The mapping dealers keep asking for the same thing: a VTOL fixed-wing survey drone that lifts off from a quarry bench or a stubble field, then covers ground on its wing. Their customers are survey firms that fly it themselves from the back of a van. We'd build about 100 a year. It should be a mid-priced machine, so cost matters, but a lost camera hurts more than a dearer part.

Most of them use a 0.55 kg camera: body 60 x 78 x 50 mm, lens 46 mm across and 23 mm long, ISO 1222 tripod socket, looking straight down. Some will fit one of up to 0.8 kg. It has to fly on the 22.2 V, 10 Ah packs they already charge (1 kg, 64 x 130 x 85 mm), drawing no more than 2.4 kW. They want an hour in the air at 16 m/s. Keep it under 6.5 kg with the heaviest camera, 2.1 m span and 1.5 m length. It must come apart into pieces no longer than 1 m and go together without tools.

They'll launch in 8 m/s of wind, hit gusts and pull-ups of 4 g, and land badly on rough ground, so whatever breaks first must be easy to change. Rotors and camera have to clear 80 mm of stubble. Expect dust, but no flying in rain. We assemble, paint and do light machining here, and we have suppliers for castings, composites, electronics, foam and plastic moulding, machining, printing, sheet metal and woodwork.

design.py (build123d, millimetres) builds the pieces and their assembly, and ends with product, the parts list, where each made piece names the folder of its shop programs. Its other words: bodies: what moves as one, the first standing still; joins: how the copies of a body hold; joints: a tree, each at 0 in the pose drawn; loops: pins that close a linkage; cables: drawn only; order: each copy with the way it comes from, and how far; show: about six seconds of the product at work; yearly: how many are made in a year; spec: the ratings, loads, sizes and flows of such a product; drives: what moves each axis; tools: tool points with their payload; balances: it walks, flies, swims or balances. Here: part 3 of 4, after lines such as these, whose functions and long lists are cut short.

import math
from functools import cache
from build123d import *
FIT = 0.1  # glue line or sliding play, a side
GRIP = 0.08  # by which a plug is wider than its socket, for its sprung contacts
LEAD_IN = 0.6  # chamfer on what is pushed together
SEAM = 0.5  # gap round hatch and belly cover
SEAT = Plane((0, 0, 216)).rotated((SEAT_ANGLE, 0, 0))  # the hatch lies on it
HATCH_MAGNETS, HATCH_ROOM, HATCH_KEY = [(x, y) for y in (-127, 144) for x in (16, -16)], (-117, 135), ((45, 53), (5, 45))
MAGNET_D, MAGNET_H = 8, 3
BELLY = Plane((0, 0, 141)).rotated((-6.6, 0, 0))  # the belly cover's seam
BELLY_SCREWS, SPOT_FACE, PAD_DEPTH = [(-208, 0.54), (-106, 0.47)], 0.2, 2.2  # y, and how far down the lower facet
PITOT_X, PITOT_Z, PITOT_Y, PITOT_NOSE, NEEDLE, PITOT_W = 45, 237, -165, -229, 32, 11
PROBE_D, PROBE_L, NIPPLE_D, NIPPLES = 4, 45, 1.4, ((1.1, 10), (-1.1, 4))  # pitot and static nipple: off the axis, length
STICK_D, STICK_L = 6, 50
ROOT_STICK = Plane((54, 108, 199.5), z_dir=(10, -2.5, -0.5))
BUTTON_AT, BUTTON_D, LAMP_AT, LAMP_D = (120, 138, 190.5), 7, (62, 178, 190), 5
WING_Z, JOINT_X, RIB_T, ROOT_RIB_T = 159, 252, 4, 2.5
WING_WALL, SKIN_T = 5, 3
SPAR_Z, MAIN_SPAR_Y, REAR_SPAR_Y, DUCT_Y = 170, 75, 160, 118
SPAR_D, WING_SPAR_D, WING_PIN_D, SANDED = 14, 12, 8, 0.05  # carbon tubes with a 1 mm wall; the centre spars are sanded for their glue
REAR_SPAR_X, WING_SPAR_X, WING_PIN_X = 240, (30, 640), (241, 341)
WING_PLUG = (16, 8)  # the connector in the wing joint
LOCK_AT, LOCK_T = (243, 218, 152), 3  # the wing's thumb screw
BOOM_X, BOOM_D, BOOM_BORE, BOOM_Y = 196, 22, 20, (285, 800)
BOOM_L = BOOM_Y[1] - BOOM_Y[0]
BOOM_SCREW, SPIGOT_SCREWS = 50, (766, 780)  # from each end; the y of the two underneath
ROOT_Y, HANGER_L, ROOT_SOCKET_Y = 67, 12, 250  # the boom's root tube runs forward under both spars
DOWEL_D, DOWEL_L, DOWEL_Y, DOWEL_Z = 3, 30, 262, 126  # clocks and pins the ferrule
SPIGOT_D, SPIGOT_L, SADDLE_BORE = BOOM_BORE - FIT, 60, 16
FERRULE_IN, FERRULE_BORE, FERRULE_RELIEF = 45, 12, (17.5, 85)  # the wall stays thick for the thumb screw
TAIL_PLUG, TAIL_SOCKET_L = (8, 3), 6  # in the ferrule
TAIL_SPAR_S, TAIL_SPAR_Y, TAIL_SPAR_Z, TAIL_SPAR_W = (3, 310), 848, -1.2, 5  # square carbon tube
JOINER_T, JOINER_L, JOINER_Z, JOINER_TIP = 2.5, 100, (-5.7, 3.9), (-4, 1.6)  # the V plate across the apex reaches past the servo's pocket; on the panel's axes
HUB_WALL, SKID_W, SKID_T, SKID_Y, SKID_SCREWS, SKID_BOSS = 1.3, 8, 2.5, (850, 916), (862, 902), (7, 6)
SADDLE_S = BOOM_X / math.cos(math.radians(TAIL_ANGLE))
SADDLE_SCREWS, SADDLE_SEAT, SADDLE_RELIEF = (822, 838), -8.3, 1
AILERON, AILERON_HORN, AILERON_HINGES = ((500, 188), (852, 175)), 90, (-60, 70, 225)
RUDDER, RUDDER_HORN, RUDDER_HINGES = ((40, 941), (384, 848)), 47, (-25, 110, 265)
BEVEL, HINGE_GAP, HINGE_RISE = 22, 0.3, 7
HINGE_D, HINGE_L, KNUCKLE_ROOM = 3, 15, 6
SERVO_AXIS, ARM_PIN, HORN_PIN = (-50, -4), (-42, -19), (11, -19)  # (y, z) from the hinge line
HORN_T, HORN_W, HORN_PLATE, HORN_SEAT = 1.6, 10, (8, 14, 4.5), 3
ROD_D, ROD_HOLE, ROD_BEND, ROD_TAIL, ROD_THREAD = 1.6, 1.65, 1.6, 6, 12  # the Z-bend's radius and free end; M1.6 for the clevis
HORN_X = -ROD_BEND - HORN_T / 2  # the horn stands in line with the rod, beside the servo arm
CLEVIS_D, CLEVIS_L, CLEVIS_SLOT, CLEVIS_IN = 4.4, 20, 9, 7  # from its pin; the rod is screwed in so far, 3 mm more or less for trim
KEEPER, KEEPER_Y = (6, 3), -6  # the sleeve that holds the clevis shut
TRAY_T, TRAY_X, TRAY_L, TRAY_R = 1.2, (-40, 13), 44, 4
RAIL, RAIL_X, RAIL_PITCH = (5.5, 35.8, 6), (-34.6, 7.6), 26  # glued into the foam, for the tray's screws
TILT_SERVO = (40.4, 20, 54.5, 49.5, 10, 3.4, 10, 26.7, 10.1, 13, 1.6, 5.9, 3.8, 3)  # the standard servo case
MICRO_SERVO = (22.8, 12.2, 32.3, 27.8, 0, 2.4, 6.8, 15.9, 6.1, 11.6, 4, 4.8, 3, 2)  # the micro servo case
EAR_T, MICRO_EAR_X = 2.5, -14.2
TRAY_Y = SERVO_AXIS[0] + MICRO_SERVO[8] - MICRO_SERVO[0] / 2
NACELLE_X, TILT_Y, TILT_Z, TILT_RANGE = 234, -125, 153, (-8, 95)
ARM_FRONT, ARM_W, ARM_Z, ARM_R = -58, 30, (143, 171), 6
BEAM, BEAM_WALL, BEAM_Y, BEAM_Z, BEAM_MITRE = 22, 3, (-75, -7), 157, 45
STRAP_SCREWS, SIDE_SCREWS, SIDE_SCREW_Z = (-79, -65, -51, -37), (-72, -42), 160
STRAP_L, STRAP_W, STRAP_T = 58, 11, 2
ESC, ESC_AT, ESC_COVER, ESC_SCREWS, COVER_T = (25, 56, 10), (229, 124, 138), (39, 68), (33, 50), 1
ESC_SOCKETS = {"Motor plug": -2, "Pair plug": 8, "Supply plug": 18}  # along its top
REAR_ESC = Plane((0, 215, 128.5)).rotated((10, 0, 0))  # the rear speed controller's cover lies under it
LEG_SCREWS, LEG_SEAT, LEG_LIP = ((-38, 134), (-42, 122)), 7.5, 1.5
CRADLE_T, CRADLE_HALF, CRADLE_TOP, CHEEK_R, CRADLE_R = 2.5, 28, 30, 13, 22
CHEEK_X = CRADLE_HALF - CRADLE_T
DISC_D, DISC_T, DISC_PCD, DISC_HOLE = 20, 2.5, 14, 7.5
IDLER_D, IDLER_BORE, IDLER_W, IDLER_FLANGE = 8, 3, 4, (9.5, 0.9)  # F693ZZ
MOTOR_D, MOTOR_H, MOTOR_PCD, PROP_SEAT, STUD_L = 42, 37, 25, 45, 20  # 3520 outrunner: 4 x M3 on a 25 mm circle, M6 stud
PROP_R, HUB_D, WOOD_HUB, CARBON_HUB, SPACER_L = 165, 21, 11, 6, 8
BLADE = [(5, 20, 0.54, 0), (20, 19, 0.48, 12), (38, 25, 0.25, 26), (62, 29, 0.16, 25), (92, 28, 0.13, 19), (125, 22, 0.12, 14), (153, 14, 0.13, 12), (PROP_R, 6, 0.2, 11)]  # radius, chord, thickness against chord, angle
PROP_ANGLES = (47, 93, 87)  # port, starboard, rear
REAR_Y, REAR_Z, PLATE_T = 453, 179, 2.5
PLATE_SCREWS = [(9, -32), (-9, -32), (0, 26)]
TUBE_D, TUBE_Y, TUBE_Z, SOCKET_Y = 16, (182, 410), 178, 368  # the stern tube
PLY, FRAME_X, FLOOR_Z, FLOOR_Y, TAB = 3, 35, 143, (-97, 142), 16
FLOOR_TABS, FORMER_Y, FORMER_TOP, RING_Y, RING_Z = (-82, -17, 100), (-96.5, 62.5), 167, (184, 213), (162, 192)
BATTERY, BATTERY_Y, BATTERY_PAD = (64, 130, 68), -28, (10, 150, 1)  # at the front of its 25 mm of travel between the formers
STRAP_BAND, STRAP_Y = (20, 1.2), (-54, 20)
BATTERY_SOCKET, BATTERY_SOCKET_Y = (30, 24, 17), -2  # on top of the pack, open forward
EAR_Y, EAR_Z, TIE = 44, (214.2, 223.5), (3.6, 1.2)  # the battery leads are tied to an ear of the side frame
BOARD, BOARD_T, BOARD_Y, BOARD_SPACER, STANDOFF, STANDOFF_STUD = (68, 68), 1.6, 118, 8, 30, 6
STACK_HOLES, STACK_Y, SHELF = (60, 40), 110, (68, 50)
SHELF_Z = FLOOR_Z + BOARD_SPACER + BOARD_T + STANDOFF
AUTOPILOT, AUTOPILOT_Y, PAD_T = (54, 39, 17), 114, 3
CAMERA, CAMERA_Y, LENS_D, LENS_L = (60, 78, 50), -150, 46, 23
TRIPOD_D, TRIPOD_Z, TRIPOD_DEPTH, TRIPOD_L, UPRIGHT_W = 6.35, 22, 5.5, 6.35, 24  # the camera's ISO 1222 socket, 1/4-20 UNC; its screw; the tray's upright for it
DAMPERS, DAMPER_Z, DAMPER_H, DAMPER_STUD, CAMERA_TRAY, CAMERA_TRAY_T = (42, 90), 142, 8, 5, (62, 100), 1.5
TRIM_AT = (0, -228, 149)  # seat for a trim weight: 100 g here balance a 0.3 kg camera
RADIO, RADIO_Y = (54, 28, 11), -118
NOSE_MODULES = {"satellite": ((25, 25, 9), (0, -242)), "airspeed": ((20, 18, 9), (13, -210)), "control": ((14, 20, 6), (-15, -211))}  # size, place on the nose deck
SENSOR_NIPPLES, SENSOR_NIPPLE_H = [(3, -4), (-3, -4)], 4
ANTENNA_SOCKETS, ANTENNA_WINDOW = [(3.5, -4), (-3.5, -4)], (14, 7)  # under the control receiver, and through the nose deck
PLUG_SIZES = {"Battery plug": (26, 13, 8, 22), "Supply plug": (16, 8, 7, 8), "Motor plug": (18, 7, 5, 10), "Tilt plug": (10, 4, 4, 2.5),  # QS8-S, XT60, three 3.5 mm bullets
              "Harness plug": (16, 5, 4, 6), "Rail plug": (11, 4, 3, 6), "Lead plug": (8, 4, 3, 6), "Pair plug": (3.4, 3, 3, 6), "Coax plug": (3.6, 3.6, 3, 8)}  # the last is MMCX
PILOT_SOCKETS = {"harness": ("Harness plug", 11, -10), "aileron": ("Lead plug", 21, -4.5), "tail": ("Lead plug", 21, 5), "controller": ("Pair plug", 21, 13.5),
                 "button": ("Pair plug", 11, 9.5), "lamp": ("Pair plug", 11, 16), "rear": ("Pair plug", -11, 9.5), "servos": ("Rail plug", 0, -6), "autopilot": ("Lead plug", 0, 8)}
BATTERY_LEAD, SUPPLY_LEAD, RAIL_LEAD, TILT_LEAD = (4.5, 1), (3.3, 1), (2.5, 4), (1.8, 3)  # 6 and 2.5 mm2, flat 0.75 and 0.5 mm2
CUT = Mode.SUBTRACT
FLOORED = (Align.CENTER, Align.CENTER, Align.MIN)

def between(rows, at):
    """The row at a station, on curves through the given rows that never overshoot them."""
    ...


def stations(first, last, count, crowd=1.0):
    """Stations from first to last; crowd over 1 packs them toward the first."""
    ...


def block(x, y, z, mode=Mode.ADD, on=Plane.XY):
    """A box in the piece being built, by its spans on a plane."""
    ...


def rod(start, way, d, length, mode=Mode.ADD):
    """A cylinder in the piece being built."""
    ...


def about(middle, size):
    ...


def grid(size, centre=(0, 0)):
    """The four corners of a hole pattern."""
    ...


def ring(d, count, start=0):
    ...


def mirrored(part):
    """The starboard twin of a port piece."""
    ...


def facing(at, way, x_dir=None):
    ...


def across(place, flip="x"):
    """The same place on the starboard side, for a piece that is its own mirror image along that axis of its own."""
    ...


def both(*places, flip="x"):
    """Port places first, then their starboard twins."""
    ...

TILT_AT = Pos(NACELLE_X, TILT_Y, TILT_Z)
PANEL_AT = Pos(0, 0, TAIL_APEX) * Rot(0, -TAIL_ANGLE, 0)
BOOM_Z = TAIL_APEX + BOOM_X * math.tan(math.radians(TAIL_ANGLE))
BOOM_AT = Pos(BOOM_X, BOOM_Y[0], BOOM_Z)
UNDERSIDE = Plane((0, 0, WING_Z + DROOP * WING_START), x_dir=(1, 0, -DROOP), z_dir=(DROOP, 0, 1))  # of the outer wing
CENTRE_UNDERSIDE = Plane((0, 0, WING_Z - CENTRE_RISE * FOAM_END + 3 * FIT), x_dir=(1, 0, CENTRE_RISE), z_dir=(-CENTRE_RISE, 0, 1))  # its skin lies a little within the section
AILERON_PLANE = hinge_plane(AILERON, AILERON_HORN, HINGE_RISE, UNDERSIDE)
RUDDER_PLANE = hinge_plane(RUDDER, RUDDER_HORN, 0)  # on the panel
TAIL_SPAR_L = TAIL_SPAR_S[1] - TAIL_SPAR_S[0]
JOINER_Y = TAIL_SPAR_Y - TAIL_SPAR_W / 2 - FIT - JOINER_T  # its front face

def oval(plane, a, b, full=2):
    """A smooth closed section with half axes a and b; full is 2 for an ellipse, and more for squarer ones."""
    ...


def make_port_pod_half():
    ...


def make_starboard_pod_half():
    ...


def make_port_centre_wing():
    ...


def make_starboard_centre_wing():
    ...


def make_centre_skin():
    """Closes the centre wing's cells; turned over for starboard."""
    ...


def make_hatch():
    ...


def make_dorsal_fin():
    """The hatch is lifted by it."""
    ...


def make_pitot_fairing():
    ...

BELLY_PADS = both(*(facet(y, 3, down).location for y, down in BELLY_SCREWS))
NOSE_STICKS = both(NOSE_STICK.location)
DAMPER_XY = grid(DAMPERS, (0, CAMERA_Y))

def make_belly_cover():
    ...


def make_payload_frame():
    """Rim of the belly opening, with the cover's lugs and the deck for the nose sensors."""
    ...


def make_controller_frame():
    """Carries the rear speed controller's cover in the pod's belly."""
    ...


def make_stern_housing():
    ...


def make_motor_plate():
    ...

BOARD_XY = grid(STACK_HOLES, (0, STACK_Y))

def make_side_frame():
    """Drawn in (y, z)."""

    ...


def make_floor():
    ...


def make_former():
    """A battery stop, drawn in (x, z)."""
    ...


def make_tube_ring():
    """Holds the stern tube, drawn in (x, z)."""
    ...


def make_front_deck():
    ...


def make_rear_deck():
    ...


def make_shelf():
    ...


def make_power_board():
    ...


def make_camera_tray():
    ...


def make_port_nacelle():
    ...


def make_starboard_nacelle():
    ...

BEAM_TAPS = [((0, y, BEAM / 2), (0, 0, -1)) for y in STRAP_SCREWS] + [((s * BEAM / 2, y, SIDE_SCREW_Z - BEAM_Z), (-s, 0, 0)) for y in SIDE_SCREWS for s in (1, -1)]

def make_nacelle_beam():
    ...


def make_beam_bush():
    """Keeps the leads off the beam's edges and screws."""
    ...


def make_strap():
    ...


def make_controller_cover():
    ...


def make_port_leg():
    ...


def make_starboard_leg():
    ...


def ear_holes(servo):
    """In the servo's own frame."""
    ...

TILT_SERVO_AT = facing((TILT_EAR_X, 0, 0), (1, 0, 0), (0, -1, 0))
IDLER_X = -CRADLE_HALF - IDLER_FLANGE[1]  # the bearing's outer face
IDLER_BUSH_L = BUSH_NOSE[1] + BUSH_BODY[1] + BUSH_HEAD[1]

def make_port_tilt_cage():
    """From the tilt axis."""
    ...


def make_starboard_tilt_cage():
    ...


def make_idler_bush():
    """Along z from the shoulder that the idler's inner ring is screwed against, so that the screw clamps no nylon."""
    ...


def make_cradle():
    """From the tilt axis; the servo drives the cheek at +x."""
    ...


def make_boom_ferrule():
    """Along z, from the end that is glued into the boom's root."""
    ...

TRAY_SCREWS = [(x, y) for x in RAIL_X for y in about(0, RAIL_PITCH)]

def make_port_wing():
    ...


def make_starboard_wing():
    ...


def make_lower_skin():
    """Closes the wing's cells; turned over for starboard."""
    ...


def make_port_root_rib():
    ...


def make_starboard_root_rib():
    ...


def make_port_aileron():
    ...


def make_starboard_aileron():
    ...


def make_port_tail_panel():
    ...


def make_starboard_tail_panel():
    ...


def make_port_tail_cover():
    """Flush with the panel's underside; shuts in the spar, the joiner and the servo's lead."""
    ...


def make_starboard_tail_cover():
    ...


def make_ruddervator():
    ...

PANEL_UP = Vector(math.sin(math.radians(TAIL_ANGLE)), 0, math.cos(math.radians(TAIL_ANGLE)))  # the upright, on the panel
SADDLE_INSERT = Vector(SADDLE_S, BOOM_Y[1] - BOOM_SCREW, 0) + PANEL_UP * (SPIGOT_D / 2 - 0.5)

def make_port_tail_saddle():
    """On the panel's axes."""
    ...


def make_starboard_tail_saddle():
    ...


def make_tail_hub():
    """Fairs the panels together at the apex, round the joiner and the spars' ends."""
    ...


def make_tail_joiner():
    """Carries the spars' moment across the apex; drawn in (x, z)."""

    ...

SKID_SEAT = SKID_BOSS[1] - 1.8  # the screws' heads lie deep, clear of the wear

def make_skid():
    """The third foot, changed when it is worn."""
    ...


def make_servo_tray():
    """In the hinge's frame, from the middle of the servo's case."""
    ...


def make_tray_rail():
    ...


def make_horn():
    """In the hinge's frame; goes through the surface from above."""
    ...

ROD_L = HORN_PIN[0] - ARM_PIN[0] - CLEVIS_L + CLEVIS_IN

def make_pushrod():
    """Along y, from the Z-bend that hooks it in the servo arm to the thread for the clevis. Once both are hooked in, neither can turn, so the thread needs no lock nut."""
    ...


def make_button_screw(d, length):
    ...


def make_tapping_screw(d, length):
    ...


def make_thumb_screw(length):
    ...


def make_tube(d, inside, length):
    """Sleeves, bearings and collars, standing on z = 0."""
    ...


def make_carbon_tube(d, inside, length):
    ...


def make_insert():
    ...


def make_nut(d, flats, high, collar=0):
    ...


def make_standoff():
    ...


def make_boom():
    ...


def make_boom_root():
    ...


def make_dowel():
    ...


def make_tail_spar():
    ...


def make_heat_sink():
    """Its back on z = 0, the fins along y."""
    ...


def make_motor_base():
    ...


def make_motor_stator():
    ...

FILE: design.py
def make_motor_bell():
    with BuildPart() as bell:
        with BuildSketch(Plane.XZ):
            Polygon((19.4, 5), (MOTOR_D / 2, 5), (MOTOR_D / 2, MOTOR_H - 2), (MOTOR_D / 2 - 1.5, MOTOR_H), (13, MOTOR_H), (13, PROP_SEAT - 4), (9, PROP_SEAT - 4), (9, PROP_SEAT), (3, PROP_SEAT),
                    (3, PROP_SEAT + STUD_L), (0, PROP_SEAT + STUD_L), (0, -1.5), (3.5, -1.5), (3.5, 0.4), (2.5, 0.4), (2.5, 30.2), (4, 30.2), (4, MOTOR_H - 3), (19.4, MOTOR_H - 3), align=None)
        revolve(axis=Axis.Z)
        with Locations((0, 0, 19)), PolarLocations(18.7, 14):
            Box(1.7, 6, 20)  # magnets
        with Locations((0, 0, MOTOR_H - 1)), PolarLocations(18, 6):
            Box(8, 9, 6, mode=CUT)  # vents
        with Locations((0, 0, PROP_SEAT - 4)), PolarLocations(11, 4):
            Cylinder(1.5, 3, mode=CUT)  # the adapter's screws
    return bell.part


@cache
def make_propeller(hub, slim=1.0):
    """13 x 8, anticlockwise from above; the hub stands on z = 0. A carbon one is slimmer."""
    sections = []
    for r, chord, thick, angle in (between(BLADE, r) for r in stations(BLADE[0][0], PROP_R, 20)):
        pitch = math.radians(angle)
        sections.append(oval(Plane((r, 0, hub / 2), x_dir=(0, math.cos(pitch), math.sin(pitch)), z_dir=(1, 0, 0)), chord / 2 * slim ** math.exp(-r / 20), chord * thick * slim ** 2 / 2, 2 + 4 * math.exp(-r / 18)))
    blade = Solid.make_loft(sections)
    with BuildPart() as propeller:
        Cylinder(HUB_D / 2 * slim ** 0.5, hub, align=FLOORED)
        add([blade, blade.rotate(Axis.Z, 180)])
        Cylinder(3 + FIT / 2, hub, align=FLOORED, mode=CUT)
    return propeller.part


def make_cone_nut():
    with BuildPart() as nut:
        with BuildSketch(Plane.XZ):
            with BuildLine():
                Polyline((0, 20), (0, 11), (3, 11), (3, 0), (7.5, 0), (7.5, 1.5))
                Spline((7.5, 1.5), (6.3, 9), (4, 17), (0, 20), tangents=((-0.1, 1), (-1, 0)))
            make_face()
        revolve(axis=Axis.Z)
        rod((0, -8, 14.5), (0, 1, 0), 2.5, 16, CUT)  # for a tommy bar
    return nut.part


def make_servo_case(servo):
    """The ears' underside on z = 0, the output along z, the long end at -x."""
    length, width, ears, _, _, hole, up, down, axis, collar, collar_h, spline, *_ = servo
    middle = axis - length / 2
    with BuildPart() as case:
        block(about(middle, length), about(0, width), (-down, up))
        fillet(case.edges().filter_by(Axis.Z), width / 20)
        with BuildSketch():
            with Locations((middle, 0)):
                RectangleRounded(ears, width - 0.5, width / 12)
            with Locations(*ear_holes(servo)):
                Circle(hole / 2, mode=CUT)
        extrude(amount=EAR_T)
        rod((0, 0, up), (0, 0, 1), collar, collar_h)
        rod((0, 0, up + collar_h), (0, 0, -1), spline + 0.2, 2, CUT)
    return case.part


def make_servo_output(servo):
    up, _, _, _, collar_h, spline, spline_h, screw = servo[6:]
    with BuildPart() as output:
        rod((0, 0, up + collar_h - 2), (0, 0, 1), spline, spline_h + 2)
        rod((0, 0, up + collar_h + spline_h), (0, 0, -1), screw, spline_h + 1.2, CUT)
    return output.part


def make_servo_arm():
    """From its mid-plane, along x, with its screw."""
    reach = math.dist(SERVO_AXIS, ARM_PIN)
    with BuildPart() as arm:
        with BuildSketch():
            Polygon((0, -3.2), (reach, -2.2), (reach, 2.2), (0, 3.2), align=None)
            with Locations((reach, 0)):
                Circle(2.2)
                Circle(ROD_HOLE / 2, mode=CUT)
        extrude(amount=HORN_T / 2, both=True)
        chamfer([e for e in arm.edges().filter_by(GeomType.CIRCLE) if e.radius < ROD_HOLE], LEAD_IN / 2)  # lets the Z-bend through
        rod((0, 0, -2.9), (0, 0, 1), 7.2, 3.7)
        rod((0, 0, 0.8), (0, 0, 1), 3.6, 1)
        rod((0, 0, MICRO_EAR_X + MICRO_SERVO[6] + MICRO_SERVO[10] + MICRO_SERVO[12]), (0, 0, -1), MICRO_SERVO[11], 4, CUT)
    return arm.part


def make_clevis():
    """From its pin, which stands on one cheek and snaps into the other; the threaded barrel points to -y."""
    with BuildPart() as clevis:
        rod((0, -CLEVIS_L, 0), (0, 1, 0), CLEVIS_D, CLEVIS_L + CLEVIS_D / 2)
        chamfer(clevis.edges().filter_by(GeomType.CIRCLE), LEAD_IN)
        block(about(0, HORN_T + 2 * FIT), (-CLEVIS_SLOT, CLEVIS_D), about(0, 2 * CLEVIS_D), CUT)
        rod((0, -CLEVIS_L, 0), (0, 1, 0), ROD_D, CLEVIS_L - CLEVIS_SLOT, CUT)
        rod((0, 0, 0), (1, 0, 0), ROD_D + FIT, CLEVIS_D, CUT)
        rod((-HORN_T, 0, 0), (1, 0, 0), ROD_D, HORN_T + CLEVIS_D / 2)
    return clevis.part

def make_servo_disc():
    """Its face on z = 0."""
    with BuildPart() as disc:
        rod((0, 0, 0), (0, 0, -1), DISC_D, DISC_T)
        rod((0, 0, 0), (0, 0, -1), 9, 5.3)
        rod((0, 0, -2), (0, 0, -1), TILT_SERVO[11], 4, CUT)  # 25-tooth spline
        for (x, y), d in [((0, 0), 3.2), *((place, 2.5) for place in ring(DISC_PCD, 4))]:
            rod((x, y, 0), (0, 0, -1), d, DISC_T, CUT)
    return disc.part


def make_idler_outer_ring():
    with BuildPart() as outer:
        Cylinder(IDLER_D / 2, IDLER_W, align=FLOORED)
        Cylinder(IDLER_FLANGE[0] / 2, IDLER_FLANGE[1], align=FLOORED)
        Cylinder(3.2, IDLER_W, align=FLOORED, mode=CUT)
        rod((0, 0, 0.4), (0, 0, 1), 6.4, IDLER_W - 0.8)  # balls and shields
        Cylinder(2.35, IDLER_W, align=FLOORED, mode=CUT)
    return outer.part


def make_hinge_half(fork):
    """The axis is x; the shank points to -y on the fork, to +y on the blade."""
    with BuildPart() as half:
        for x in (-1.9, 1) if fork else (-0.9,):
            rod((x, 0, 0), (1, 0, 0), 3.8, 0.9 if fork else 1.8)
            block((x, x + (0.9 if fork else 1.8)), (-2.8, 0) if fork else (0, 2.8), (-0.9, 0.9))
        rod((0, -2.2 if fork else 2.2, 0), (0, -1 if fork else 1, 0), HINGE_D, HINGE_L - 2.2)
        rod((-1.9, 0, 0), (1, 0, 0), 1 if fork else 1.1, 3.8, Mode.ADD if fork else CUT)
    return half.part


def socket(x, y, z, way):
    """The mouth of a socket in a side wall; its z points out."""
    return facing((x, y, z), way, Vector(0, 0, 1).cross(Vector(way)))


def top_socket(size, x, y, turn=0):
    """The same in the top of a module."""
    return Pos(x, y, size[2]) * Rot(0, 0, turn)


# Sockets of each unit: the plug that goes in, and the place of its mouth
PILOT_PORTS = [(plug, top_socket(AUTOPILOT, side * x, y, 90)) for k, (plug, x, y) in enumerate(PILOT_SOCKETS.values()) for side in ((1, -1) if k < 4 else (1,))]
ESC_PORTS = [(plug, top_socket(ESC, 0, y)) for plug, y in ESC_SOCKETS.items()]
NOSE_PORTS = {name: [("Lead plug", socket(0, size[1] / 2, 3, (0, 1, 0)) if name == "satellite" else top_socket(size, 0, 4))] for name, (size, _) in NOSE_MODULES.items()}
NOSE_PORTS["control"] += [("Coax plug", facing((x, y, 0), (0, 0, -1))) for x, y in ANTENNA_SOCKETS]
RADIO_PORTS = [(plug, socket(x, RADIO[1] / 2, 5, (0, 1, 0))) for plug, x in (("Lead plug", 0), ("Coax plug", 18))]
CAMERA_PORT = ("Lead plug", socket(0, CAMERA[1] / 2, 30, (0, 1, 0)))
BATTERY_PORT = ("Battery plug", socket(0, BATTERY_SOCKET_Y - BATTERY_SOCKET[1] / 2, BATTERY[2] + BATTERY_SOCKET[2] / 2, (0, -1, 0)))
TILT_PORT = ("Tilt plug", facing((TILT_SERVO[8] - TILT_SERVO[0], 0, -20), (-1, 0, 0), (0, 0, 1)))


def make_plug(name, grip=GRIP):
    """From its socket's mouth; two bevelled edges key it, unless it is a round one for an antenna."""
    wide, high, deep, proud = PLUG_SIZES[name]
    with BuildPart() as plug:
        if name == "Coax plug":
            rod((0, 0, -deep), (0, 0, 1), wide + grip, deep + proud)
        else:
            block(about(0, wide + grip), about(0, high), (-deep, proud))
            chamfer(plug.edges().filter_by(Axis.Z).group_by(Axis.Y)[-1], high / 4)
    return plug.part


def cut_sockets(ports):
    """In the unit being built."""
    for plug, place in ports:
        add(place * make_plug(plug, 0), mode=CUT)


def make_module(size, ports=()):
    """A cased circuit standing on z = 0, with its sockets."""
    with BuildPart() as module:
        Box(*size, align=FLOORED)
        fillet(module.edges().filter_by(Axis.Z), min(size[:2]) / 10)
        chamfer(module.faces().sort_by(Axis.Z)[-1].edges(), min(size) / 12)
        cut_sockets(ports)
    return module.part


def make_tilt_servo():
    with BuildPart() as servo:
        add(make_servo_case(TILT_SERVO))
        cut_sockets([TILT_PORT])
    return servo.part


def make_battery():
    with BuildPart() as battery:
        add(make_module(BATTERY))
        add(Pos(0, BATTERY_SOCKET_Y, BATTERY[2]) * make_module(BATTERY_SOCKET))
        cut_sockets([BATTERY_PORT])
    return battery.part


def make_battery_strap():
    wide, thick = STRAP_BAND
    with BuildPart() as strap:
        for t, mode in ((thick, Mode.ADD), (0, CUT)):
            block(about(0, BATTERY[0] + 2 * t), about(0, wide), (-PLY - t, BATTERY_PAD[2] + BATTERY[2] + t), mode)
    return strap.part


def make_cable_tie():
    """Round the side frame's ear and the two battery leads, from the ear's inner face."""
    (wide, thick), (low, high) = TIE, EAR_Z
    with BuildPart() as tie:
        block((-PLY - BATTERY_LEAD[0] - thick, thick), about(0, wide), (low - thick, high + thick))
        block((-PLY - 2, thick), about(0, wide + 2.4), (high, high + 4.6))  # head
        block((-PLY - BATTERY_LEAD[0], 0), about(0, wide), EAR_Z, CUT)
    return tie.part


def make_camera():
    """Its front face on z = 0, the lens down."""
    with BuildPart() as camera:
        add(make_module(CAMERA, [CAMERA_PORT]))
        chamfer(camera.faces().sort_by(Axis.Z)[0].edges(), 2)
        rod((0, 0, 0), (0, 0, -1), LENS_D, LENS_L)
        rod((0, 0, -LENS_L), (0, 0, 1), LENS_D - 10, 2, CUT)
        rod((0, -CAMERA[1] / 2, TRIPOD_Z), (0, 1, 0), TRIPOD_D, TRIPOD_DEPTH, CUT)
    return camera.part


def make_damper():
    with BuildPart() as damper:
        Cylinder(4, DAMPER_H, align=FLOORED)
        rod((0, 0, 0), (0, 0, -1), 3, DAMPER_STUD)
        rod((0, 0, DAMPER_H), (0, 0, -1), 3, 4, CUT)
    return damper.part


def make_stick_antenna():
    with BuildPart() as stick:
        Cylinder(STICK_D / 2, STICK_L, align=FLOORED)
        fillet(stick.edges().sort_by(Axis.Z)[-1], 2)
    return stick.part


def make_pitot_probe():
    """The needle along z; its staggered nipples stay within the shank's width, to pass the fairing's bore."""
    with BuildPart() as probe:
        rod((0, 0, 0), (0, 0, 1), 2.6, NEEDLE)
        rod((0, 0, 0), (0, 0, -1), PROBE_D, PROBE_L)
        rod((0, 0, NEEDLE), (0, 0, -1), 1.2, NEEDLE, CUT)  # the passages inside aren't drawn
        for x, length in NIPPLES:
            rod((x, 0, -PROBE_L), (0, 0, -1), NIPPLE_D, length)
    return probe.part


def make_panel_part(d, proud):
    """Arming button or status lamp, its rim on z = 0."""
    with BuildPart() as part:
        rod((0, 0, proud), (0, 0, -1), d, 9)
        fillet(part.edges().sort_by(Axis.Z)[-1], 1)
    return part.part


def make_nose_module(name):
    size = NOSE_MODULES[name][0]
    with BuildPart() as module:
        add(make_module(size, NOSE_PORTS[name]))
        for x, y in SENSOR_NIPPLES if name == "airspeed" else ():
            rod((x, y, size[2]), (0, 0, 1), NIPPLE_D, SENSOR_NIPPLE_H)
    return module.part


def make_tail_connector(plug):
    """Along z, from the ferrule's end."""
    with BuildPart() as connector:
        if not plug:
            rod((0, 0, 0), (0, 0, -1), FERRULE_BORE - 2 * FIT, TAIL_SOCKET_L)
        block(*(about(0, size + GRIP * plug) for size in TAIL_PLUG), (1 - TAIL_SOCKET_L, 8), Mode.ADD if plug else CUT)
    return connector.part


def make_wing_connector(plug):
    """Along x from the joint."""
    wide, high = WING_PLUG
    with BuildPart() as connector:
        block((SEAM, 11) if plug else (-12, 0), about(0, wide), about(0, high))
        gap = 0 if plug else 2 * FIT
        block((-6 - gap, 1), about(0, wide - 3 + gap), about(0, high - 3 + gap), Mode.ADD if plug else CUT)
    return connector.part


# ---------------------------------------------------------------- places; port copies come first

UP, DOWN, AFT, FORWARD, PORT, STARBOARD = (0, 0, 1), (0, 0, -1), (0, 1, 0), (0, -1, 0), (1, 0, 0), (-1, 0, 0)
SIDES = ("port", "starboard")

MOTORS = [*both(TILT_AT * Pos(0, 0, CRADLE_TOP)), Pos(0, REAR_Y, REAR_Z) * Rot(0, 180, 0)]
MOTOR_SCREWS = [motor * facing((x, y, -PLATE_T), DOWN) for motor in MOTORS for x, y in ring(MOTOR_PCD, 4, 45)]
BELLS = [motor * Rot(0, 0, angle * way) for motor, angle, way in zip(MOTORS, PROP_ANGLES, (1, 1, -1))]
REAR_PROP_AT = Pos(0, REAR_Y, REAR_Z - PROP_SEAT - SPACER_L - CARBON_HUB) * Rot(0, 0, PROP_ANGLES[2])
DISC_AT = TILT_AT * facing((CHEEK_X, 0, 0), PORT, AFT)
IDLER_AT = TILT_AT * facing((IDLER_X, 0, 0), PORT)
BEAM_AT = Pos(NACELLE_X, 0, BEAM_Z)
STRAP_AT = Pos(NACELLE_X, ARM_FRONT, ARM_Z[1])
FRAME_SCREWS = both(*(facing((NACELLE_X, y, ARM_Z[1] + STRAP_T), UP) for y in STRAP_SCREWS),
                    *(facing((NACELLE_X + s * ARM_W / 2, y, SIDE_SCREW_Z), (s, 0, 0)) for y in SIDE_SCREWS for s in (1, -1)))
PLATE_BOSSES = [facing((x, REAR_Y + y, REAR_Z + PLATE_T), DOWN) for x, y in PLATE_SCREWS]
INSERTS = {
    "wing": both(facing(LOCK_AT, DOWN)),
    "saddle": both(PANEL_AT * facing(SADDLE_INSERT - PANEL_UP * 0.5, PANEL_UP)),
    "stern": PLATE_BOSSES,
    "lug": [pad * Pos(0, 0, -PAD_DEPTH) for pad in BELLY_PADS],
    "post": [Pos(x, y, DAMPER_Z) for x, y in DAMPER_XY],
    "trim": [Pos(TRIM_AT)],
}
CAMERA_AT = Pos(0, CAMERA_Y, DAMPER_Z + DAMPER_H + CAMERA_TRAY_T)
NOSE_AT = {name: BELLY.location * Pos(place) for name, (_, place) in NOSE_MODULES.items()}
RADIO_AT = SEAT.location * facing((0, RADIO_Y, -PLY), DOWN, PORT)
AUTOPILOT_Z = SHELF_Z + PLY + PAD_T
AUTOPILOT_AT, BATTERY_AT = Pos(0, AUTOPILOT_Y, AUTOPILOT_Z), Pos(0, BATTERY_Y, FLOOR_Z + BATTERY_PAD[2])
CONTROLLERS = [*both(Pos(ESC_AT)), REAR_ESC.location]
COVERS = [controller * Rot(0, 180, 0) for controller in CONTROLLERS]
TILT_SERVOS = both(TILT_AT * TILT_SERVO_AT, flip="y")
TAIL_PLUG_AT = BOOM_AT * facing((0, SPIGOT_L, 0), AFT, PORT)
PROBE_AT = facing((PITOT_X, PITOT_NOSE, PITOT_Z), FORWARD, UP)

# Each unit that takes plugs, with its place and sockets; then the copies of each plug, with their unit and place
UNITS = {
    "Autopilot-1": (AUTOPILOT_AT, PILOT_PORTS), "Battery-1": (BATTERY_AT, [BATTERY_PORT]), "Telemetry radio-1": (RADIO_AT, RADIO_PORTS), "Camera-1": (CAMERA_AT, [CAMERA_PORT]),
    **{unit: (NOSE_AT[name], ports) for unit, (name, ports) in zip(("Satellite receiver-1", "Airspeed sensor-1", "Control receiver-1"), NOSE_PORTS.items())},
    **{f"Speed controller-{k + 1}": (place, ESC_PORTS) for k, place in enumerate(CONTROLLERS)},
    **{f"Tilt servo-{k + 1}": (place, [TILT_PORT]) for k, place in enumerate(TILT_SERVOS)},
}
PLUGS = {name: [(unit, place * mouth) for unit, (place, ports) in UNITS.items() for plug, mouth in ports if plug == name] for name in PLUG_SIZES}

# The four control surfaces: ailerons, then ruddervators
HINGE_FRAMES = [AILERON_PLANE.location, PANEL_AT * RUDDER_PLANE.location]


def on_surfaces(*places, flip="x"):
    """Places given in the hinge's frame, on each surface in turn: port and starboard aileron, port and starboard ruddervator."""
    return [place for frame in HINGE_FRAMES for place in both(*(frame * p for p in places), flip=flip)]


MICRO_AT = facing((MICRO_EAR_X, *SERVO_AXIS), PORT, AFT)
HINGES = [place for frame, xs in zip(HINGE_FRAMES, (AILERON_HINGES, RUDDER_HINGES)) for place in both(*(frame * Pos(x, 0, 0) for x in xs))]

if __name__ == "__main__":
    def copies(piece, places):
        return [place * piece for place in places]

    def plugs(name):
        return copies(make_plug(name), [place for _, place in PLUGS[name]])

    assembly = Compound(children=[
        Location() * make_port_pod_half(),  # Port pod half-1
        Location() * make_starboard_pod_half(),  # Starboard pod half-1
        Location() * make_port_centre_wing(),  # Port centre wing-1
        Location() * make_starboard_centre_wing(),  # Starboard centre wing-1
        *copies(make_centre_skin(), both(CENTRE_UNDERSIDE.offset(SKIN_T / 2).location, flip="z")),  # Centre skin
        Location() * make_hatch(),  # Hatch-1
        Location() * make_dorsal_fin(),  # Dorsal fin-1
        Location() * make_pitot_fairing(),  # Pitot fairing-1
        Location() * make_belly_cover(),  # Belly cover-1
        Location() * make_payload_frame(),  # Payload frame-1
        REAR_ESC.location * make_controller_frame(),  # Controller frame-1
        Location() * make_stern_housing(),  # Stern housing-1
        Pos(0, REAR_Y, REAR_Z) * make_motor_plate(),  # Motor plate-1
        *copies(make_side_frame(), [Plane.YZ.offset(x).location for x in (FRAME_X, -FRAME_X - PLY)]),  # Side frame
        Pos(0, 0, FLOOR_Z - PLY) * make_floor(),  # Floor-1
        *copies(make_former(), [Plane.XZ.offset(-y - PLY).location for y in FORMER_Y]),  # Former
        *copies(make_tube_ring(), [Plane.XZ.offset(-y - PLY).location for y in RING_Y]),  # Tube ring
        SEAT.offset(-PLY).location * make_front_deck(),  # Front deck-1
        SEAT.offset(-PLY).location * make_rear_deck(),  # Rear deck-1
        Pos(0, STACK_Y, SHELF_Z) * make_shelf(),  # Shelf-1
        Pos(0, BOARD_Y, FLOOR_Z + BOARD_SPACER) * make_power_board(),  # Power board-1
        CAMERA_AT * Pos(0, 0, -CAMERA_TRAY_T) * make_camera_tray(),  # Camera tray-1
        Location() * make_port_nacelle(),  # Port nacelle-1
        Location() * make_starboard_nacelle(),  # Starboard nacelle-1
        *copies(make_nacelle_beam(), both(BEAM_AT)),  # Nacelle beam
        *copies(make_beam_bush(), both(BEAM_AT)),  # Beam bush
        *copies(make_strap(), both(STRAP_AT)),  # Strap
        *copies(make_controller_cover(), COVERS),  # Controller cover
        Location() * make_port_leg(),  # Port leg-1
        Location() * make_starboard_leg(),  # Starboard leg-1
        TILT_AT * make_port_tilt_cage(),  # Port tilt cage-1
        across(TILT_AT) * make_starboard_tilt_cage(),  # Starboard tilt cage-1
        *copies(make_idler_bush(), both(IDLER_AT * Pos(0, 0, IDLER_W))),  # Idler bush
        *copies(make_cradle(), both(TILT_AT, flip="y")),  # Cradle
        *copies(make_boom_ferrule(), both(BOOM_AT * facing((0, -FERRULE_IN, 0), AFT, UP), flip="y")),  # Boom ferrule
        Location() * make_port_wing(),  # Port wing-1
        Location() * make_starboard_wing(),  # Starboard wing-1
        *copies(make_lower_skin(), both(UNDERSIDE.offset(SKIN_T / 2).location, flip="z")),  # Lower skin
        Location() * make_port_root_rib(),  # Port root rib-1
        Location() * make_starboard_root_rib(),  # Starboard root rib-1
        HINGE_FRAMES[0] * make_port_aileron(),  # Port aileron-1
        across(HINGE_FRAMES[0]) * make_starboard_aileron(),  # Starboard aileron-1
        PANEL_AT * make_port_tail_panel(),  # Port tail panel-1
        across(PANEL_AT) * make_starboard_tail_panel(),  # Starboard tail panel-1
        PANEL_AT * make_port_tail_cover(),  # Port tail cover-1
        across(PANEL_AT) * make_starboard_tail_cover(),  # Starboard tail cover-1
        *copies(make_ruddervator(), both(HINGE_FRAMES[1], flip="z")),  # Ruddervator
        PANEL_AT * make_port_tail_saddle(),  # Port tail saddle-1
        across(PANEL_AT) * make_starboard_tail_saddle(),  # Starboard tail saddle-1
        Location() * make_tail_hub(),  # Tail hub-1
        Plane.XZ.offset(-JOINER_Y - JOINER_T).location * make_tail_joiner(),  # Tail joiner-1
        Location() * make_skid(),  # Skid-1
        *copies(make_servo_tray(), on_surfaces(Pos(0, TRAY_Y, 0), flip="y")),  # Servo tray
        *copies(make_tray_rail(), on_surfaces(*(Pos(x, TRAY_Y, -HINGE_RISE) for x in RAIL_X))),  # Tray rail
        *copies(make_horn(), on_surfaces(Pos(HORN_X, 0, 0))),  # Horn
        *copies(make_pushrod(), on_surfaces(Pos(0, *ARM_PIN), flip="z")),  # Pushrod
        facing((-JOINT_X, MAIN_SPAR_Y, SPAR_Z), PORT) * make_carbon_tube(SPAR_D - SANDED, WING_SPAR_D + FIT, 2 * JOINT_X),  # Main spar-1
        facing((-REAR_SPAR_X, REAR_SPAR_Y, SPAR_Z), PORT) * make_carbon_tube(SPAR_D - SANDED, SPAR_D - 2, 2 * REAR_SPAR_X),  # Rear spar-1
        *copies(make_carbon_tube(WING_SPAR_D, WING_SPAR_D - 2, WING_SPAR_X[1] - WING_SPAR_X[0]), both(facing((WING_SPAR_X[0], MAIN_SPAR_Y, SPAR_Z), PORT))),  # Wing spar
        *copies(make_carbon_tube(WING_PIN_D, WING_PIN_D - 2, WING_PIN_X[1] - WING_PIN_X[0]), both(facing((WING_PIN_X[0], REAR_SPAR_Y, SPAR_Z), PORT))),  # Wing pin
        *copies(make_tail_spar(), both(PANEL_AT * facing((TAIL_SPAR_S[0], TAIL_SPAR_Y, TAIL_SPAR_Z), PORT, AFT))),  # Tail spar
        facing((0, TUBE_Y[0], TUBE_Z), AFT) * make_carbon_tube(TUBE_D, TUBE_D - 2, TUBE_Y[1] - TUBE_Y[0]),  # Stern tube-1
        *copies(make_boom(), both(BOOM_AT * facing((0, 0, 0), AFT, UP), flip="y")),  # Boom
        *copies(make_boom_root(), both(facing((BOOM_X, ROOT_Y, BOOM_Z), AFT, UP), flip="y")),  # Boom root
        *copies(make_dowel(), both(Pos(BOOM_X, DOWEL_Y, DOWEL_Z))),  # Ferrule pin
        *copies(make_motor_base(), MOTORS),  # Motor base
        *copies(make_motor_stator(), MOTORS),  # Motor stator
        *copies(make_tube(11, 5, 5), [motor * Pos(0, 0, z) for motor in MOTORS for z in (0.5, 25)]),  # Motor bearing
        BELLS[0] * make_motor_bell(),  # Motor bell-1
        *copies(make_motor_bell(), BELLS[1:]),  # Left-hand motor bell
        BELLS[0] * Pos(0, 0, PROP_SEAT) * make_propeller(WOOD_HUB),  # Port propeller-1
        BELLS[1] * Pos(0, 0, PROP_SEAT) * mirrored(make_propeller(WOOD_HUB)),  # Starboard propeller-1
        REAR_PROP_AT * make_propeller(CARBON_HUB, 0.7),  # Rear propeller-1
        BELLS[0] * Pos(0, 0, PROP_SEAT + WOOD_HUB) * make_cone_nut(),  # Cone nut-1
        BELLS[1] * Pos(0, 0, PROP_SEAT + WOOD_HUB) * make_cone_nut(),  # Left-hand cone nut-1
        BELLS[2] * Pos(0, 0, PROP_SEAT) * make_tube(19, 6 + FIT, SPACER_L),  # Propeller adapter-1
        BELLS[2] * Pos(0, 0, PROP_SEAT + SPACER_L + CARBON_HUB) * make_nut(6, 10, 5.2),  # Propeller nut-1
        *copies(make_tilt_servo(), TILT_SERVOS),  # Tilt servo
        *copies(make_servo_output(TILT_SERVO), TILT_SERVOS),  # Tilt servo output
        *copies(make_servo_disc(), both(DISC_AT)),  # Servo disc
        *copies(make_idler_outer_ring(), both(IDLER_AT)),  # Idler outer ring
        *copies(make_tube(4.6, IDLER_BORE, IDLER_W), both(IDLER_AT)),  # Idler inner ring
        *copies(make_servo_case(MICRO_SERVO), on_surfaces(MICRO_AT, flip="y")),  # Surface servo
        *copies(make_servo_output(MICRO_SERVO), on_surfaces(MICRO_AT, flip="y")),  # Surface servo output
        *copies(make_servo_arm(), on_surfaces(facing((0, *SERVO_AXIS), PORT, Vector(0, *ARM_PIN) - (0, *SERVO_AXIS)), flip="y")),  # Servo arm
        *copies(make_clevis(), on_surfaces(Pos(HORN_X, *HORN_PIN), flip="z")),  # Clevis
        *copies(make_tube(KEEPER[0], CLEVIS_D - GRIP, KEEPER[1]), on_surfaces(Pos(HORN_X, *HORN_PIN) * facing((0, KEEPER_Y, 0), FORWARD))),  # Clevis keeper
        *copies(make_hinge_half(True), HINGES),  # Hinge fork
        *copies(make_hinge_half(False), HINGES),  # Hinge blade
        *copies(make_module(ESC, ESC_PORTS), CONTROLLERS),  # Speed controller
        *copies(make_heat_sink(), [cover * Pos(0, 0, COVER_T) for cover in COVERS]),  # Heat sink
        Pos(0, AUTOPILOT_Y, SHELF_Z + PLY) * make_module((AUTOPILOT[0] - 6, AUTOPILOT[1] - 4, PAD_T)),  # Autopilot pad-1
        AUTOPILOT_AT * make_module(AUTOPILOT, PILOT_PORTS),  # Autopilot-1
        *plugs("Harness plug"),  # Harness plug
        *plugs("Lead plug"),  # Lead plug
        *plugs("Pair plug"),  # Pair plug
        *plugs("Rail plug"),  # Rail plug
        *plugs("Supply plug"),  # Supply plug
        *plugs("Motor plug"),  # Motor plug
        *plugs("Tilt plug"),  # Tilt plug
        *plugs("Coax plug"),  # Coax plug
        NOSE_AT["satellite"] * make_nose_module("satellite"),  # Satellite receiver-1
        NOSE_AT["airspeed"] * make_nose_module("airspeed"),  # Airspeed sensor-1
        NOSE_AT["control"] * make_nose_module("control"),  # Control receiver-1
        RADIO_AT * make_module(RADIO, RADIO_PORTS),  # Telemetry radio-1
        *copies(make_stick_antenna(), NOSE_STICKS),  # Stick antenna
        ROOT_STICK.location * make_stick_antenna(),  # Telemetry antenna-1
        PROBE_AT * make_pitot_probe(),  # Pitot probe-1
        Pos(BUTTON_AT) * make_panel_part(BUTTON_D, 1),  # Arming button-1
        Pos(LAMP_AT) * make_panel_part(LAMP_D, 1),  # Status lamp-1
        *copies(make_wing_connector(False), both(Pos(JOINT_X, DUCT_Y, SPAR_Z), flip="y")),  # Wing socket
        *copies(make_wing_connector(True), both(Pos(JOINT_X, DUCT_Y, SPAR_Z), flip="y")),  # Wing plug
        *copies(make_tail_connector(False), both(TAIL_PLUG_AT)),  # Tail socket
        *copies(make_tail_connector(True), both(TAIL_PLUG_AT)),  # Tail plug
        BATTERY_AT * make_battery(),  # Battery-1
        *plugs("Battery plug"),  # Battery plug
        *copies(make_module(BATTERY_PAD), [Pos(x, (sum(FORMER_Y) + PLY) / 2, FLOOR_Z) for x in (26, -26)]),  # Battery pad
        *copies(make_battery_strap(), [Pos(0, y, FLOOR_Z) for y in STRAP_Y]),  # Battery strap
        Pos(-FRAME_X, EAR_Y, 0) * make_cable_tie(),  # Cable tie-1
        CAMERA_AT * make_camera(),  # Camera-1
        *copies(make_damper(), INSERTS["post"]),  # Damper
        *copies(make_tube(MAGNET_D, 0, MAGNET_H), [SEAT.location * Pos(x, y, z) for z in (-MAGNET_H, 0) for x, y in HATCH_MAGNETS]),  # Magnet
        *copies(make_nut(3, 5.5, BOARD_SPACER), [Pos(x, y, FLOOR_Z) for x, y in BOARD_XY]),  # Board spacer
        *copies(make_standoff(), [Pos(x, y, SHELF_Z - STANDOFF) for x, y in BOARD_XY]),  # Standoff
        *copies(make_insert(), [place for places in INSERTS.values() for place in places]),  # Insert
        *copies(make_button_screw(3, 6), MOTOR_SCREWS),  # Motor screw
        *copies(make_button_screw(3, 6), [boss * Pos(0, 0, PLATE_T) for boss in PLATE_BOSSES]),  # Plate screw
        *copies(make_button_screw(3, 8), FRAME_SCREWS),  # Beam screw
        *copies(make_tapping_screw(2.9, 9.5), both(*(TILT_AT * TILT_SERVO_AT * Pos(x, y, EAR_T) for x, y in ear_holes(TILT_SERVO)))),  # Tilt servo screw
        *copies(make_button_screw(2.5, 5), both(*(DISC_AT * Pos(x, y, CRADLE_T) for x, y in ring(DISC_PCD, 4)))),  # Disc screw
        *copies(make_button_screw(3, 6), both(DISC_AT)),  # Spline screw
        *copies(make_button_screw(3, 8), both(IDLER_AT * Rot(180, 0, 0))),  # Idler screw
        *copies(make_button_screw(3, 20), both(*(facing((NACELLE_X + LEG_SEAT, y, z), PORT) for y, z in LEG_SCREWS))),  # Leg screw
        *copies(make_nut(3, 5.5, 2.4, 1.6), both(*(facing((NACELLE_X - LEG_SEAT, y, z), STARBOARD) for y, z in LEG_SCREWS))),  # Leg nut
        *copies(make_tapping_screw(2.2, 6.5), [cover * Pos(x, y, COVER_T) for cover in COVERS for x, y in grid(ESC_SCREWS)]),  # Cover screw
        *copies(make_tapping_screw(2.2, 6.5), both(*(facing((BOOM_X, y, BOOM_Z - BOOM_D / 2), DOWN) for y in SPIGOT_SCREWS))),  # Spigot screw
        *copies(make_tapping_screw(2.2, 9.5), [facing((0, y, SKID_SEAT), DOWN) for y in SKID_SCREWS]),  # Skid screw
        *copies(make_tapping_screw(2.2, 8), on_surfaces(*(MICRO_AT * Pos(x, y, EAR_T) for x, y in ear_holes(MICRO_SERVO)))),  # Surface servo screw
        *copies(make_tapping_screw(2.2, 6.5), on_surfaces(*(facing((x, TRAY_Y + y, -HINGE_RISE - TRAY_T), DOWN) for x, y in TRAY_SCREWS))),  # Tray screw
        *copies(make_tapping_screw(2.2, 19), both(*(PANEL_AT * facing((SADDLE_S, y, SADDLE_SEAT), DOWN) for y in SADDLE_SCREWS))),  # Saddle screw
        *copies(make_button_screw(3, 6), [pad * Pos(0, 0, -SPOT_FACE) for pad in BELLY_PADS]),  # Belly screw
        CAMERA_AT * facing((0, -CAMERA[1] / 2 - CAMERA_TRAY_T, TRIPOD_Z), FORWARD) * make_button_screw(TRIPOD_D, TRIPOD_L),  # Camera screw-1
        *copies(make_button_screw(3, 5), [CAMERA_AT * Pos(x, y, 0) for x, y in grid(DAMPERS)]),  # Damper screw
        *copies(make_button_screw(3, 6), [facing((x, y, FLOOR_Z - PLY), DOWN) for x, y in BOARD_XY]),  # Board screw
        *copies(make_button_screw(3, 6), [Pos(x, y, SHELF_Z + PLY) for x, y in BOARD_XY]),  # Shelf screw
        *copies(make_thumb_screw(6), both(*(BOOM_AT * Pos(0, y, BOOM_D / 2) for y in (BOOM_SCREW, BOOM_L - BOOM_SCREW)))),  # Boom screw
        *copies(make_thumb_screw(6), both(facing(Vector(LOCK_AT) - (0, 0, LOCK_T), DOWN))),  # Wing screw
    ])


# ---------------------------------------------------------------- the product

GREY = "#8b939e paint"


def made(name, material, finish):
    return {name: {"folder": name.lower().replace(" ", "_"), "material": material, "finish": finish}}


def handed(name):
    return [f"Port {name}", f"Starboard {name}"]

def bought(name, material, finish, grams, threads=()):
    return {"bought": name, "material": material, "finish": finish, "grams": grams, **({"threads": list(threads)} if threads else {})}


def thread(d, start, end, male=False, left=False):
    return {"male": male, "d": d, "pitch": {1.6: 0.35, 2.5: 0.45, 3: 0.5, 6: 1, TRIPOD_D: 1.27}[d], "from": list(start), "to": list(end), **({"left": True} if left else {})}


def carbon(d, inside, length, note=""):
    return bought(f"carbon fibre tube {d} x {inside:g} x {length:.0f}{note}", "carbon fibre", "#26282c plastic", round(math.pi / 4 * (d * d - inside * inside) * length * 0.00155, 1))


def n(name, *numbers):
    """Copies by their numbers."""
    return [f"{name}-{k}" for k in numbers]


def nth(name, k, each=1):
    """The k-th set (from 0) of so many copies."""
    return n(name, *range(k * each + 1, (k + 1) * each + 1))


def inserts(where):
    first = sum(len(INSERTS[key]) for key in list(INSERTS)[:list(INSERTS).index(where)])
    return n("Insert", *range(first + 1, first + len(INSERTS[where]) + 1))


def own(k, name):
    """The port (0) or starboard (1) one of a handed piece."""
    return f"{handed(name)[k]}-1"


def put(names, way, travel):
    return {"put": [names] if isinstance(names, str) else list(names), "from": list(Vector(way).normalized()), "travel": travel}


def fixed(names, to, how="glue"):
    return [[name, to, how] for name in ([names] if isinstance(names, str) else names)]


def sided(k, v):
    """A port point or direction, on side k."""
    x, y, z = Vector(v)
    return [-x if k else x, y, z]


def hinge(name, on, moves, at, axis, limits=None):
    return {"name": name, "type": "hinge", "on": on, "moves": moves, "at": list(at), "axis": list(axis), **({"range": list(limits)} if limits else {})}


MOTOR = "brushless outrunner motor 3520, 520 KV, 25.2 V 40 A, shaft 6"
TILT = "hobby servo standard 65 g, digital, 7.4 V, 3.2 N m, stall 4.6 A, plug-in lead"
MICRO = "hobby servo micro 16 g, digital, metal gears, 7.4 V, 0.35 N m, plug-in lead"
IDLER = "flanged ball bearing F693ZZ, 3 x 8 x 4"
PINNED = "pinned nylon hinge point 3 x 30"
SPLINE_TOP = TILT_SERVO[6] + TILT_SERVO[10] + TILT_SERVO[12]
THUMB = bought("knurled thumb screw M3 x 6, low, head 12 x 2.5, with nylon locking patch", "stainless steel", "blackened steel", 2.5, [thread(3, (0, 0, 0), (0, 0, -6), True)])

PIECES = {}
for material, finish, names in (
    ("foam", GREY, [*handed("pod half"), *handed("centre wing"), "Centre skin", "Hatch", *handed("wing"), "Lower skin", *handed("aileron"), *handed("tail panel"), "Ruddervator"]),
    ("PA12", GREY, ["Dorsal fin", "Belly cover", "Controller frame", "Stern housing", *handed("nacelle"), *handed("leg"), *handed("tilt cage"), *handed("root rib"), *handed("tail cover"), *handed("tail saddle"), "Tail hub"]),
    ("PA12", "black plastic", ["Payload frame", "Beam bush", "Servo tray", "Tray rail", "Skid"]),
    ("PA12", "#59616b paint", ["Pitot fairing"]),
    ("PA12", "white plastic", ["Horn"]),
    ("plywood", "plywood", ["Side frame", "Floor", "Former", "Tube ring", "Front deck", "Rear deck", "Shelf"]),
    ("aluminium 5052-H32", GREY, ["Cradle"]),
    ("aluminium 5052-H32", "#59616b anodised", ["Strap", "Controller cover", "Motor plate", "Camera tray", "Tail joiner"]),
    ("aluminium 6061-T6", "aluminium", ["Nacelle beam"]),
    ("aluminium 6061-T6", "#59616b anodised", ["Boom ferrule"]),
    ("stainless steel 304", "stainless steel", ["Pushrod"]),
    ("stainless steel 303", "stainless steel", ["Idler bush"]),
    ("FR4", "green", ["Power board"]),
):
    for name in names:
        PIECES |= made(name, material, finish)
PIECES |= {
    "Main spar": carbon(SPAR_D, WING_SPAR_D + FIT, 2 * JOINT_X, ", telescoping"),
    "Rear spar": carbon(SPAR_D, SPAR_D - 2, 2 * REAR_SPAR_X),
    "Wing spar": carbon(WING_SPAR_D, WING_SPAR_D - 2, WING_SPAR_X[1] - WING_SPAR_X[0]),
    "Wing pin": carbon(WING_PIN_D, WING_PIN_D - 2, WING_PIN_X[1] - WING_PIN_X[0]),
    "Tail spar": bought(f"square carbon fibre tube 5 x 5, bore 3, {TAIL_SPAR_L} long", "carbon fibre", "#26282c plastic", 8.5),
    "Stern tube": carbon(TUBE_D, TUBE_D - 2, TUBE_Y[1] - TUBE_Y[0]),
    "Boom": carbon(BOOM_D, BOOM_BORE, BOOM_L, ", cross-drilled"),
    "Boom root": carbon(BOOM_D, BOOM_BORE, BOOM_Y[0] - ROOT_Y, ", cross-drilled"),
    "Ferrule pin": {"bought": "ISO2338 3x30", "finish": "stainless steel"},
    "Motor base": bought(MOTOR, "aluminium 7075", "black anodised", 22, [thread(3, (x, y, 0), (x, y, 4.5)) for x, y in ring(MOTOR_PCD, 4, 45)]),
    "Motor stator": bought(MOTOR, "copper on silicon steel", "copper", 98),
    "Motor bearing": bought(MOTOR, "bearing steel", "steel", 2),
    "Motor bell": bought(MOTOR, "aluminium and steel", "black anodised", 76, [thread(6, (0, 0, PROP_SEAT + 6), (0, 0, PROP_SEAT + STUD_L), True)]),
    "Left-hand motor bell": bought(MOTOR, "aluminium and steel", "black anodised", 76, [thread(6, (0, 0, PROP_SEAT + 6), (0, 0, PROP_SEAT + STUD_L), True, left=True)]),
    "Port propeller": bought("wooden propeller 13 x 8, anticlockwise", "beech", "beech", 24),
    "Starboard propeller": bought("wooden propeller 13 x 8, clockwise", "beech", "beech", 24),
    "Rear propeller": bought("carbon propeller 13 x 8", "carbon fibre", "#6a6d73 plastic", 18),
    "Cone nut": bought("propeller cone nut M6", "aluminium", "black anodised", 4, [thread(6, (0, 0, 0), (0, 0, 11))]),
    "Left-hand cone nut": bought("propeller cone nut M6, left-hand thread", "aluminium", "black anodised", 4, [thread(6, (0, 0, 0), (0, 0, 11), left=True)]),
    "Propeller adapter": bought(f"propeller spacer 19 x 6 x {SPACER_L}", "aluminium", "#1f3f8f anodised", 6),
    "Propeller nut": bought("propeller nut M6, left-hand thread", "steel", "blackened steel", 2.5, [thread(6, (0, 0, 0), (0, 0, 5.2), left=True)]),
    "Tilt servo": bought(TILT, "pa6, glass-filled", "black plastic", 63.8),
    "Tilt servo output": bought(TILT, "steel", "steel", 1.2, [thread(3, (0, 0, SPLINE_TOP), (0, 0, SPLINE_TOP - 5))]),
    "Servo disc": bought("servo disc horn, 25 teeth, 4 x M2.5 on 14", "aluminium", "black anodised", 2.5, [thread(2.5, (x, y, 0), (x, y, -DISC_T)) for x, y in ring(DISC_PCD, 4)]),
    "Idler outer ring": bought(IDLER, "stainless steel", "steel", 0.7),
    "Idler inner ring": bought(IDLER, "stainless steel", "steel", 0.3),
    "Surface servo": bought(MICRO, "pa6, glass-filled", "black plastic", 14.8),
    "Surface servo output": bought(MICRO, "brass", "brass", 0.7),
    "Servo arm": bought(MICRO, "pom", "white plastic", 0.5),
    "Clevis": bought("snap clevis M1.6, pin 1.6, 22 long", "nylon", "#30343a plastic", 0.3, [thread(ROD_D, (0, -CLEVIS_L, 0), (0, -CLEVIS_SLOT, 0))]) | {"flexible": True},
    "Clevis keeper": bought("clevis keeper sleeve 6 x 3", "silicone", "black rubber", 0.05),
    "Hinge fork": bought(PINNED, "nylon", "white plastic", 0.2),
    "Hinge blade": bought(PINNED, "nylon", "white plastic", 0.2),
    "Speed controller": bought("brushless speed controller 25.2 V 50 A, current limit set to 40 A, with XT60, bullet and signal sockets", "circuit board on aluminium heat plate", "black plastic", 34),
    "Heat sink": bought("finned heat sink 25 x 56 x 6", "aluminium", "black anodised", 9.6),
    "Autopilot pad": bought("self-adhesive damping pad 3 mm", "foam", "black foam", 1),
    "Autopilot": bought("autopilot with gyros, accelerometers and barometer, 14 outputs, top-entry sockets, 5 V 2.5 W", "circuit board in case", "#30343a plastic", 42),
    "Harness plug": bought("keyed 14-pole crimp plug, 3 A a pole", "nylon", "black plastic", 1),
    "Lead plug": bought("keyed six-pole crimp plug, 3 A a pole", "nylon", "white plastic", 0.3),
    "Pair plug": bought("keyed two-pole crimp plug, 1 A a pole", "nylon", "white plastic", 0.1),
    "Rail plug": bought("keyed four-pole crimp plug, 5 A a pole", "nylon", "black plastic", 0.5),
    "Tilt plug": bought("keyed three-pole crimp plug, 7.5 A a pole", "nylon", "black plastic", 0.4),
    "Coax plug": bought("MMCX snap-on plug, straight, 50 ohm, for 1.2 mm coax", "brass", "brass", 0.6),
    "Supply plug": bought("XT60 plug, 60 A", "nylon", "yellow plastic", 3.5),
    "Motor plug": bought("three angled 3.5 mm bullet plugs in a keyed clip-on shell, 60 A", "nylon", "yellow plastic", 3.5),
    "Satellite receiver": bought("satellite receiver with compass, 5 V 0.3 W", "circuit board and ceramic", "#c9b08a plastic", 14),
    "Airspeed sensor": bought("differential pressure sensor module, 5 V 0.05 W", "circuit board", "#30343a plastic", 4),
    "Control receiver": bought("radio control receiver 2.4 GHz with two MMCX antenna sockets, 5 V 0.5 W", "circuit board in sleeve", "black plastic", 3),
    "Telemetry radio": bought("telemetry radio 900 MHz with MMCX antenna socket, 5 V 4 W", "circuit board in case", "aluminium", 15),
    "Stick antenna": bought("sleeved dipole antenna 2.4 GHz, 6 x 50", "wire in plastic", "black plastic", 2),
    "Telemetry antenna": bought("helical stub antenna 900 MHz, matched to 50 ohm, 6 x 50", "wire in plastic", "black plastic", 3),
    "Pitot probe": bought("pitot-static probe 4 x 77 with two hose nipples", "stainless steel", "blackened steel", 4),
    "Arming button": bought("arming push button 7 mm, 3.3 V", "plastic", "#3a3f47 plastic", 1),
    "Status lamp": bought("panel indicator LED 5 mm with resistor, 5 V 0.05 W", "plastic", "#565d68 plastic", 0.5),
    "Wing socket": bought("keyed six-pole wing connector, socket, 10 A", "nylon", "green plastic", 2),
    "Wing plug": bought("keyed six-pole wing connector, plug, 10 A", "nylon", "green plastic", 2),
    "Tail socket": bought("keyed three-pole servo socket in a round bush, 3 A", "nylon", "black plastic", 1),
    "Tail plug": bought("keyed three-pole servo plug, 3 A", "nylon", "black plastic", 0.4),
    "Battery": bought("high-density lithium polymer battery pack 6S, 22.2 V 10 Ah, 120 A for 10 s, with fuse, protection board, thermistor and QS8 socket", "lithium cells in sleeve", "#23262b plastic", 1000),
    "Battery plug": bought("QS8-S anti-spark plug, 110 A continuous", "nylon", "black plastic", 18),
    "Battery pad": bought("self-adhesive non-slip strip 10 x 150 x 1", "silicone", "black rubber", 1.7),
    "Cable tie": bought("cable tie 3.6 x 100", "nylon", "black plastic", 0.4),
    "Battery strap": bought("hook-and-loop strap 20 x 330", "fabric", "black fabric", 6),
    "Camera": bought("mapping camera 61 MP with 25 mm lens, 7.4 V 5 W", "magnesium and glass", "black paint", 550, [thread(TRIPOD_D, (0, -CAMERA[1] / 2, TRIPOD_Z), (0, TRIPOD_DEPTH - CAMERA[1] / 2, TRIPOD_Z))]),
    "Camera screw": bought("button head socket screw 1/4-20 UNC x 1/4", "stainless steel", "stainless steel", 2.7, [thread(TRIPOD_D, (0, 0, 0), (0, 0, -TRIPOD_L), True)]),
    "Damper": bought("rubber buffer mount 8 x 8 M3, stud and tapped hole", "rubber on steel", "black rubber", 1.5, [thread(3, (0, 0, 0), (0, 0, -DAMPER_STUD), True), thread(3, (0, 0, DAMPER_H), (0, 0, DAMPER_H - 4))]),
    "Magnet": {"bought": "MAGNET 8x3"},
    "Board spacer": bought("hexagon standoff M3 x 8, female-female, 5.5 across flats, aluminium", "aluminium", "aluminium", 0.4, [thread(3, (0, 0, 0), (0, 0, BOARD_SPACER))]),
    "Standoff": bought("male-female hexagon standoff M3 x 30 + 6, 5.5 across flats, aluminium", "aluminium", "aluminium", 2.1,
                       [thread(3, (0, 0, 0), (0, 0, -STANDOFF_STUD), True), thread(3, (0, 0, STANDOFF), (0, 0, STANDOFF - 8))]),
    "Insert": {"bought": "INSERT M3x4"},
    "Leg nut": {"bought": "ISO10511 M3", "finish": "stainless steel"},
    "Spline screw": {"bought": "ISO7380 M3x6", "finish": "blackened steel"},
    "Spigot screw": {"bought": "TAPPING 2.2x6.5", "finish": "blackened steel"},
    "Boom screw": THUMB,
    "Wing screw": THUMB,
}
# Machine screws and propeller nuts go in with medium thread locker
for size, names in {
    "ISO7380 M2.5x5": ["Disc"], "ISO7380 M3x5": ["Damper"], "ISO7380 M3x6": ["Motor", "Plate", "Belly", "Board", "Shelf"], "ISO7380 M3x8": ["Beam", "Idler"], "ISO7380 M3x20": ["Leg"],
    "TAPPING 2.9x9.5": ["Tilt servo"], "TAPPING 2.2x6.5": ["Cover", "Tray"], "TAPPING 2.2x8": ["Surface servo"], "TAPPING 2.2x9.5": ["Skid"], "TAPPING 2.2x19": ["Saddle"],
}.items():
    PIECES |= {f"{name} screw": {"bought": size, "finish": "stainless steel"} for name in names}
PIECES["Nacelle beam"]["threads"] = [thread(3, start, Vector(start) + Vector(way) * BEAM_WALL) for start, way in BEAM_TAPS]
PIECES["Idler bush"]["threads"] = [thread(3, (0, 0, 0), (0, 0, IDLER_BUSH_L))]
PIECES["Pushrod"]["threads"] = [thread(ROD_D, (HORN_X, ROD_L - ROD_THREAD, 0), (HORN_X, ROD_L, 0), True)]
PIECES["Boom ferrule"]["threads"] = [thread(3, (SPIGOT_D / 2, 0, FERRULE_IN + BOOM_SCREW), (FERRULE_BORE / 2, 0, FERRULE_IN + BOOM_SCREW))]

BODIES, JOINTS, LOOPS, DRIVES, JOINS = {"airframe": []}, [], [], [], []
HALVES = [own(k, "pod half") for k in (0, 1)]
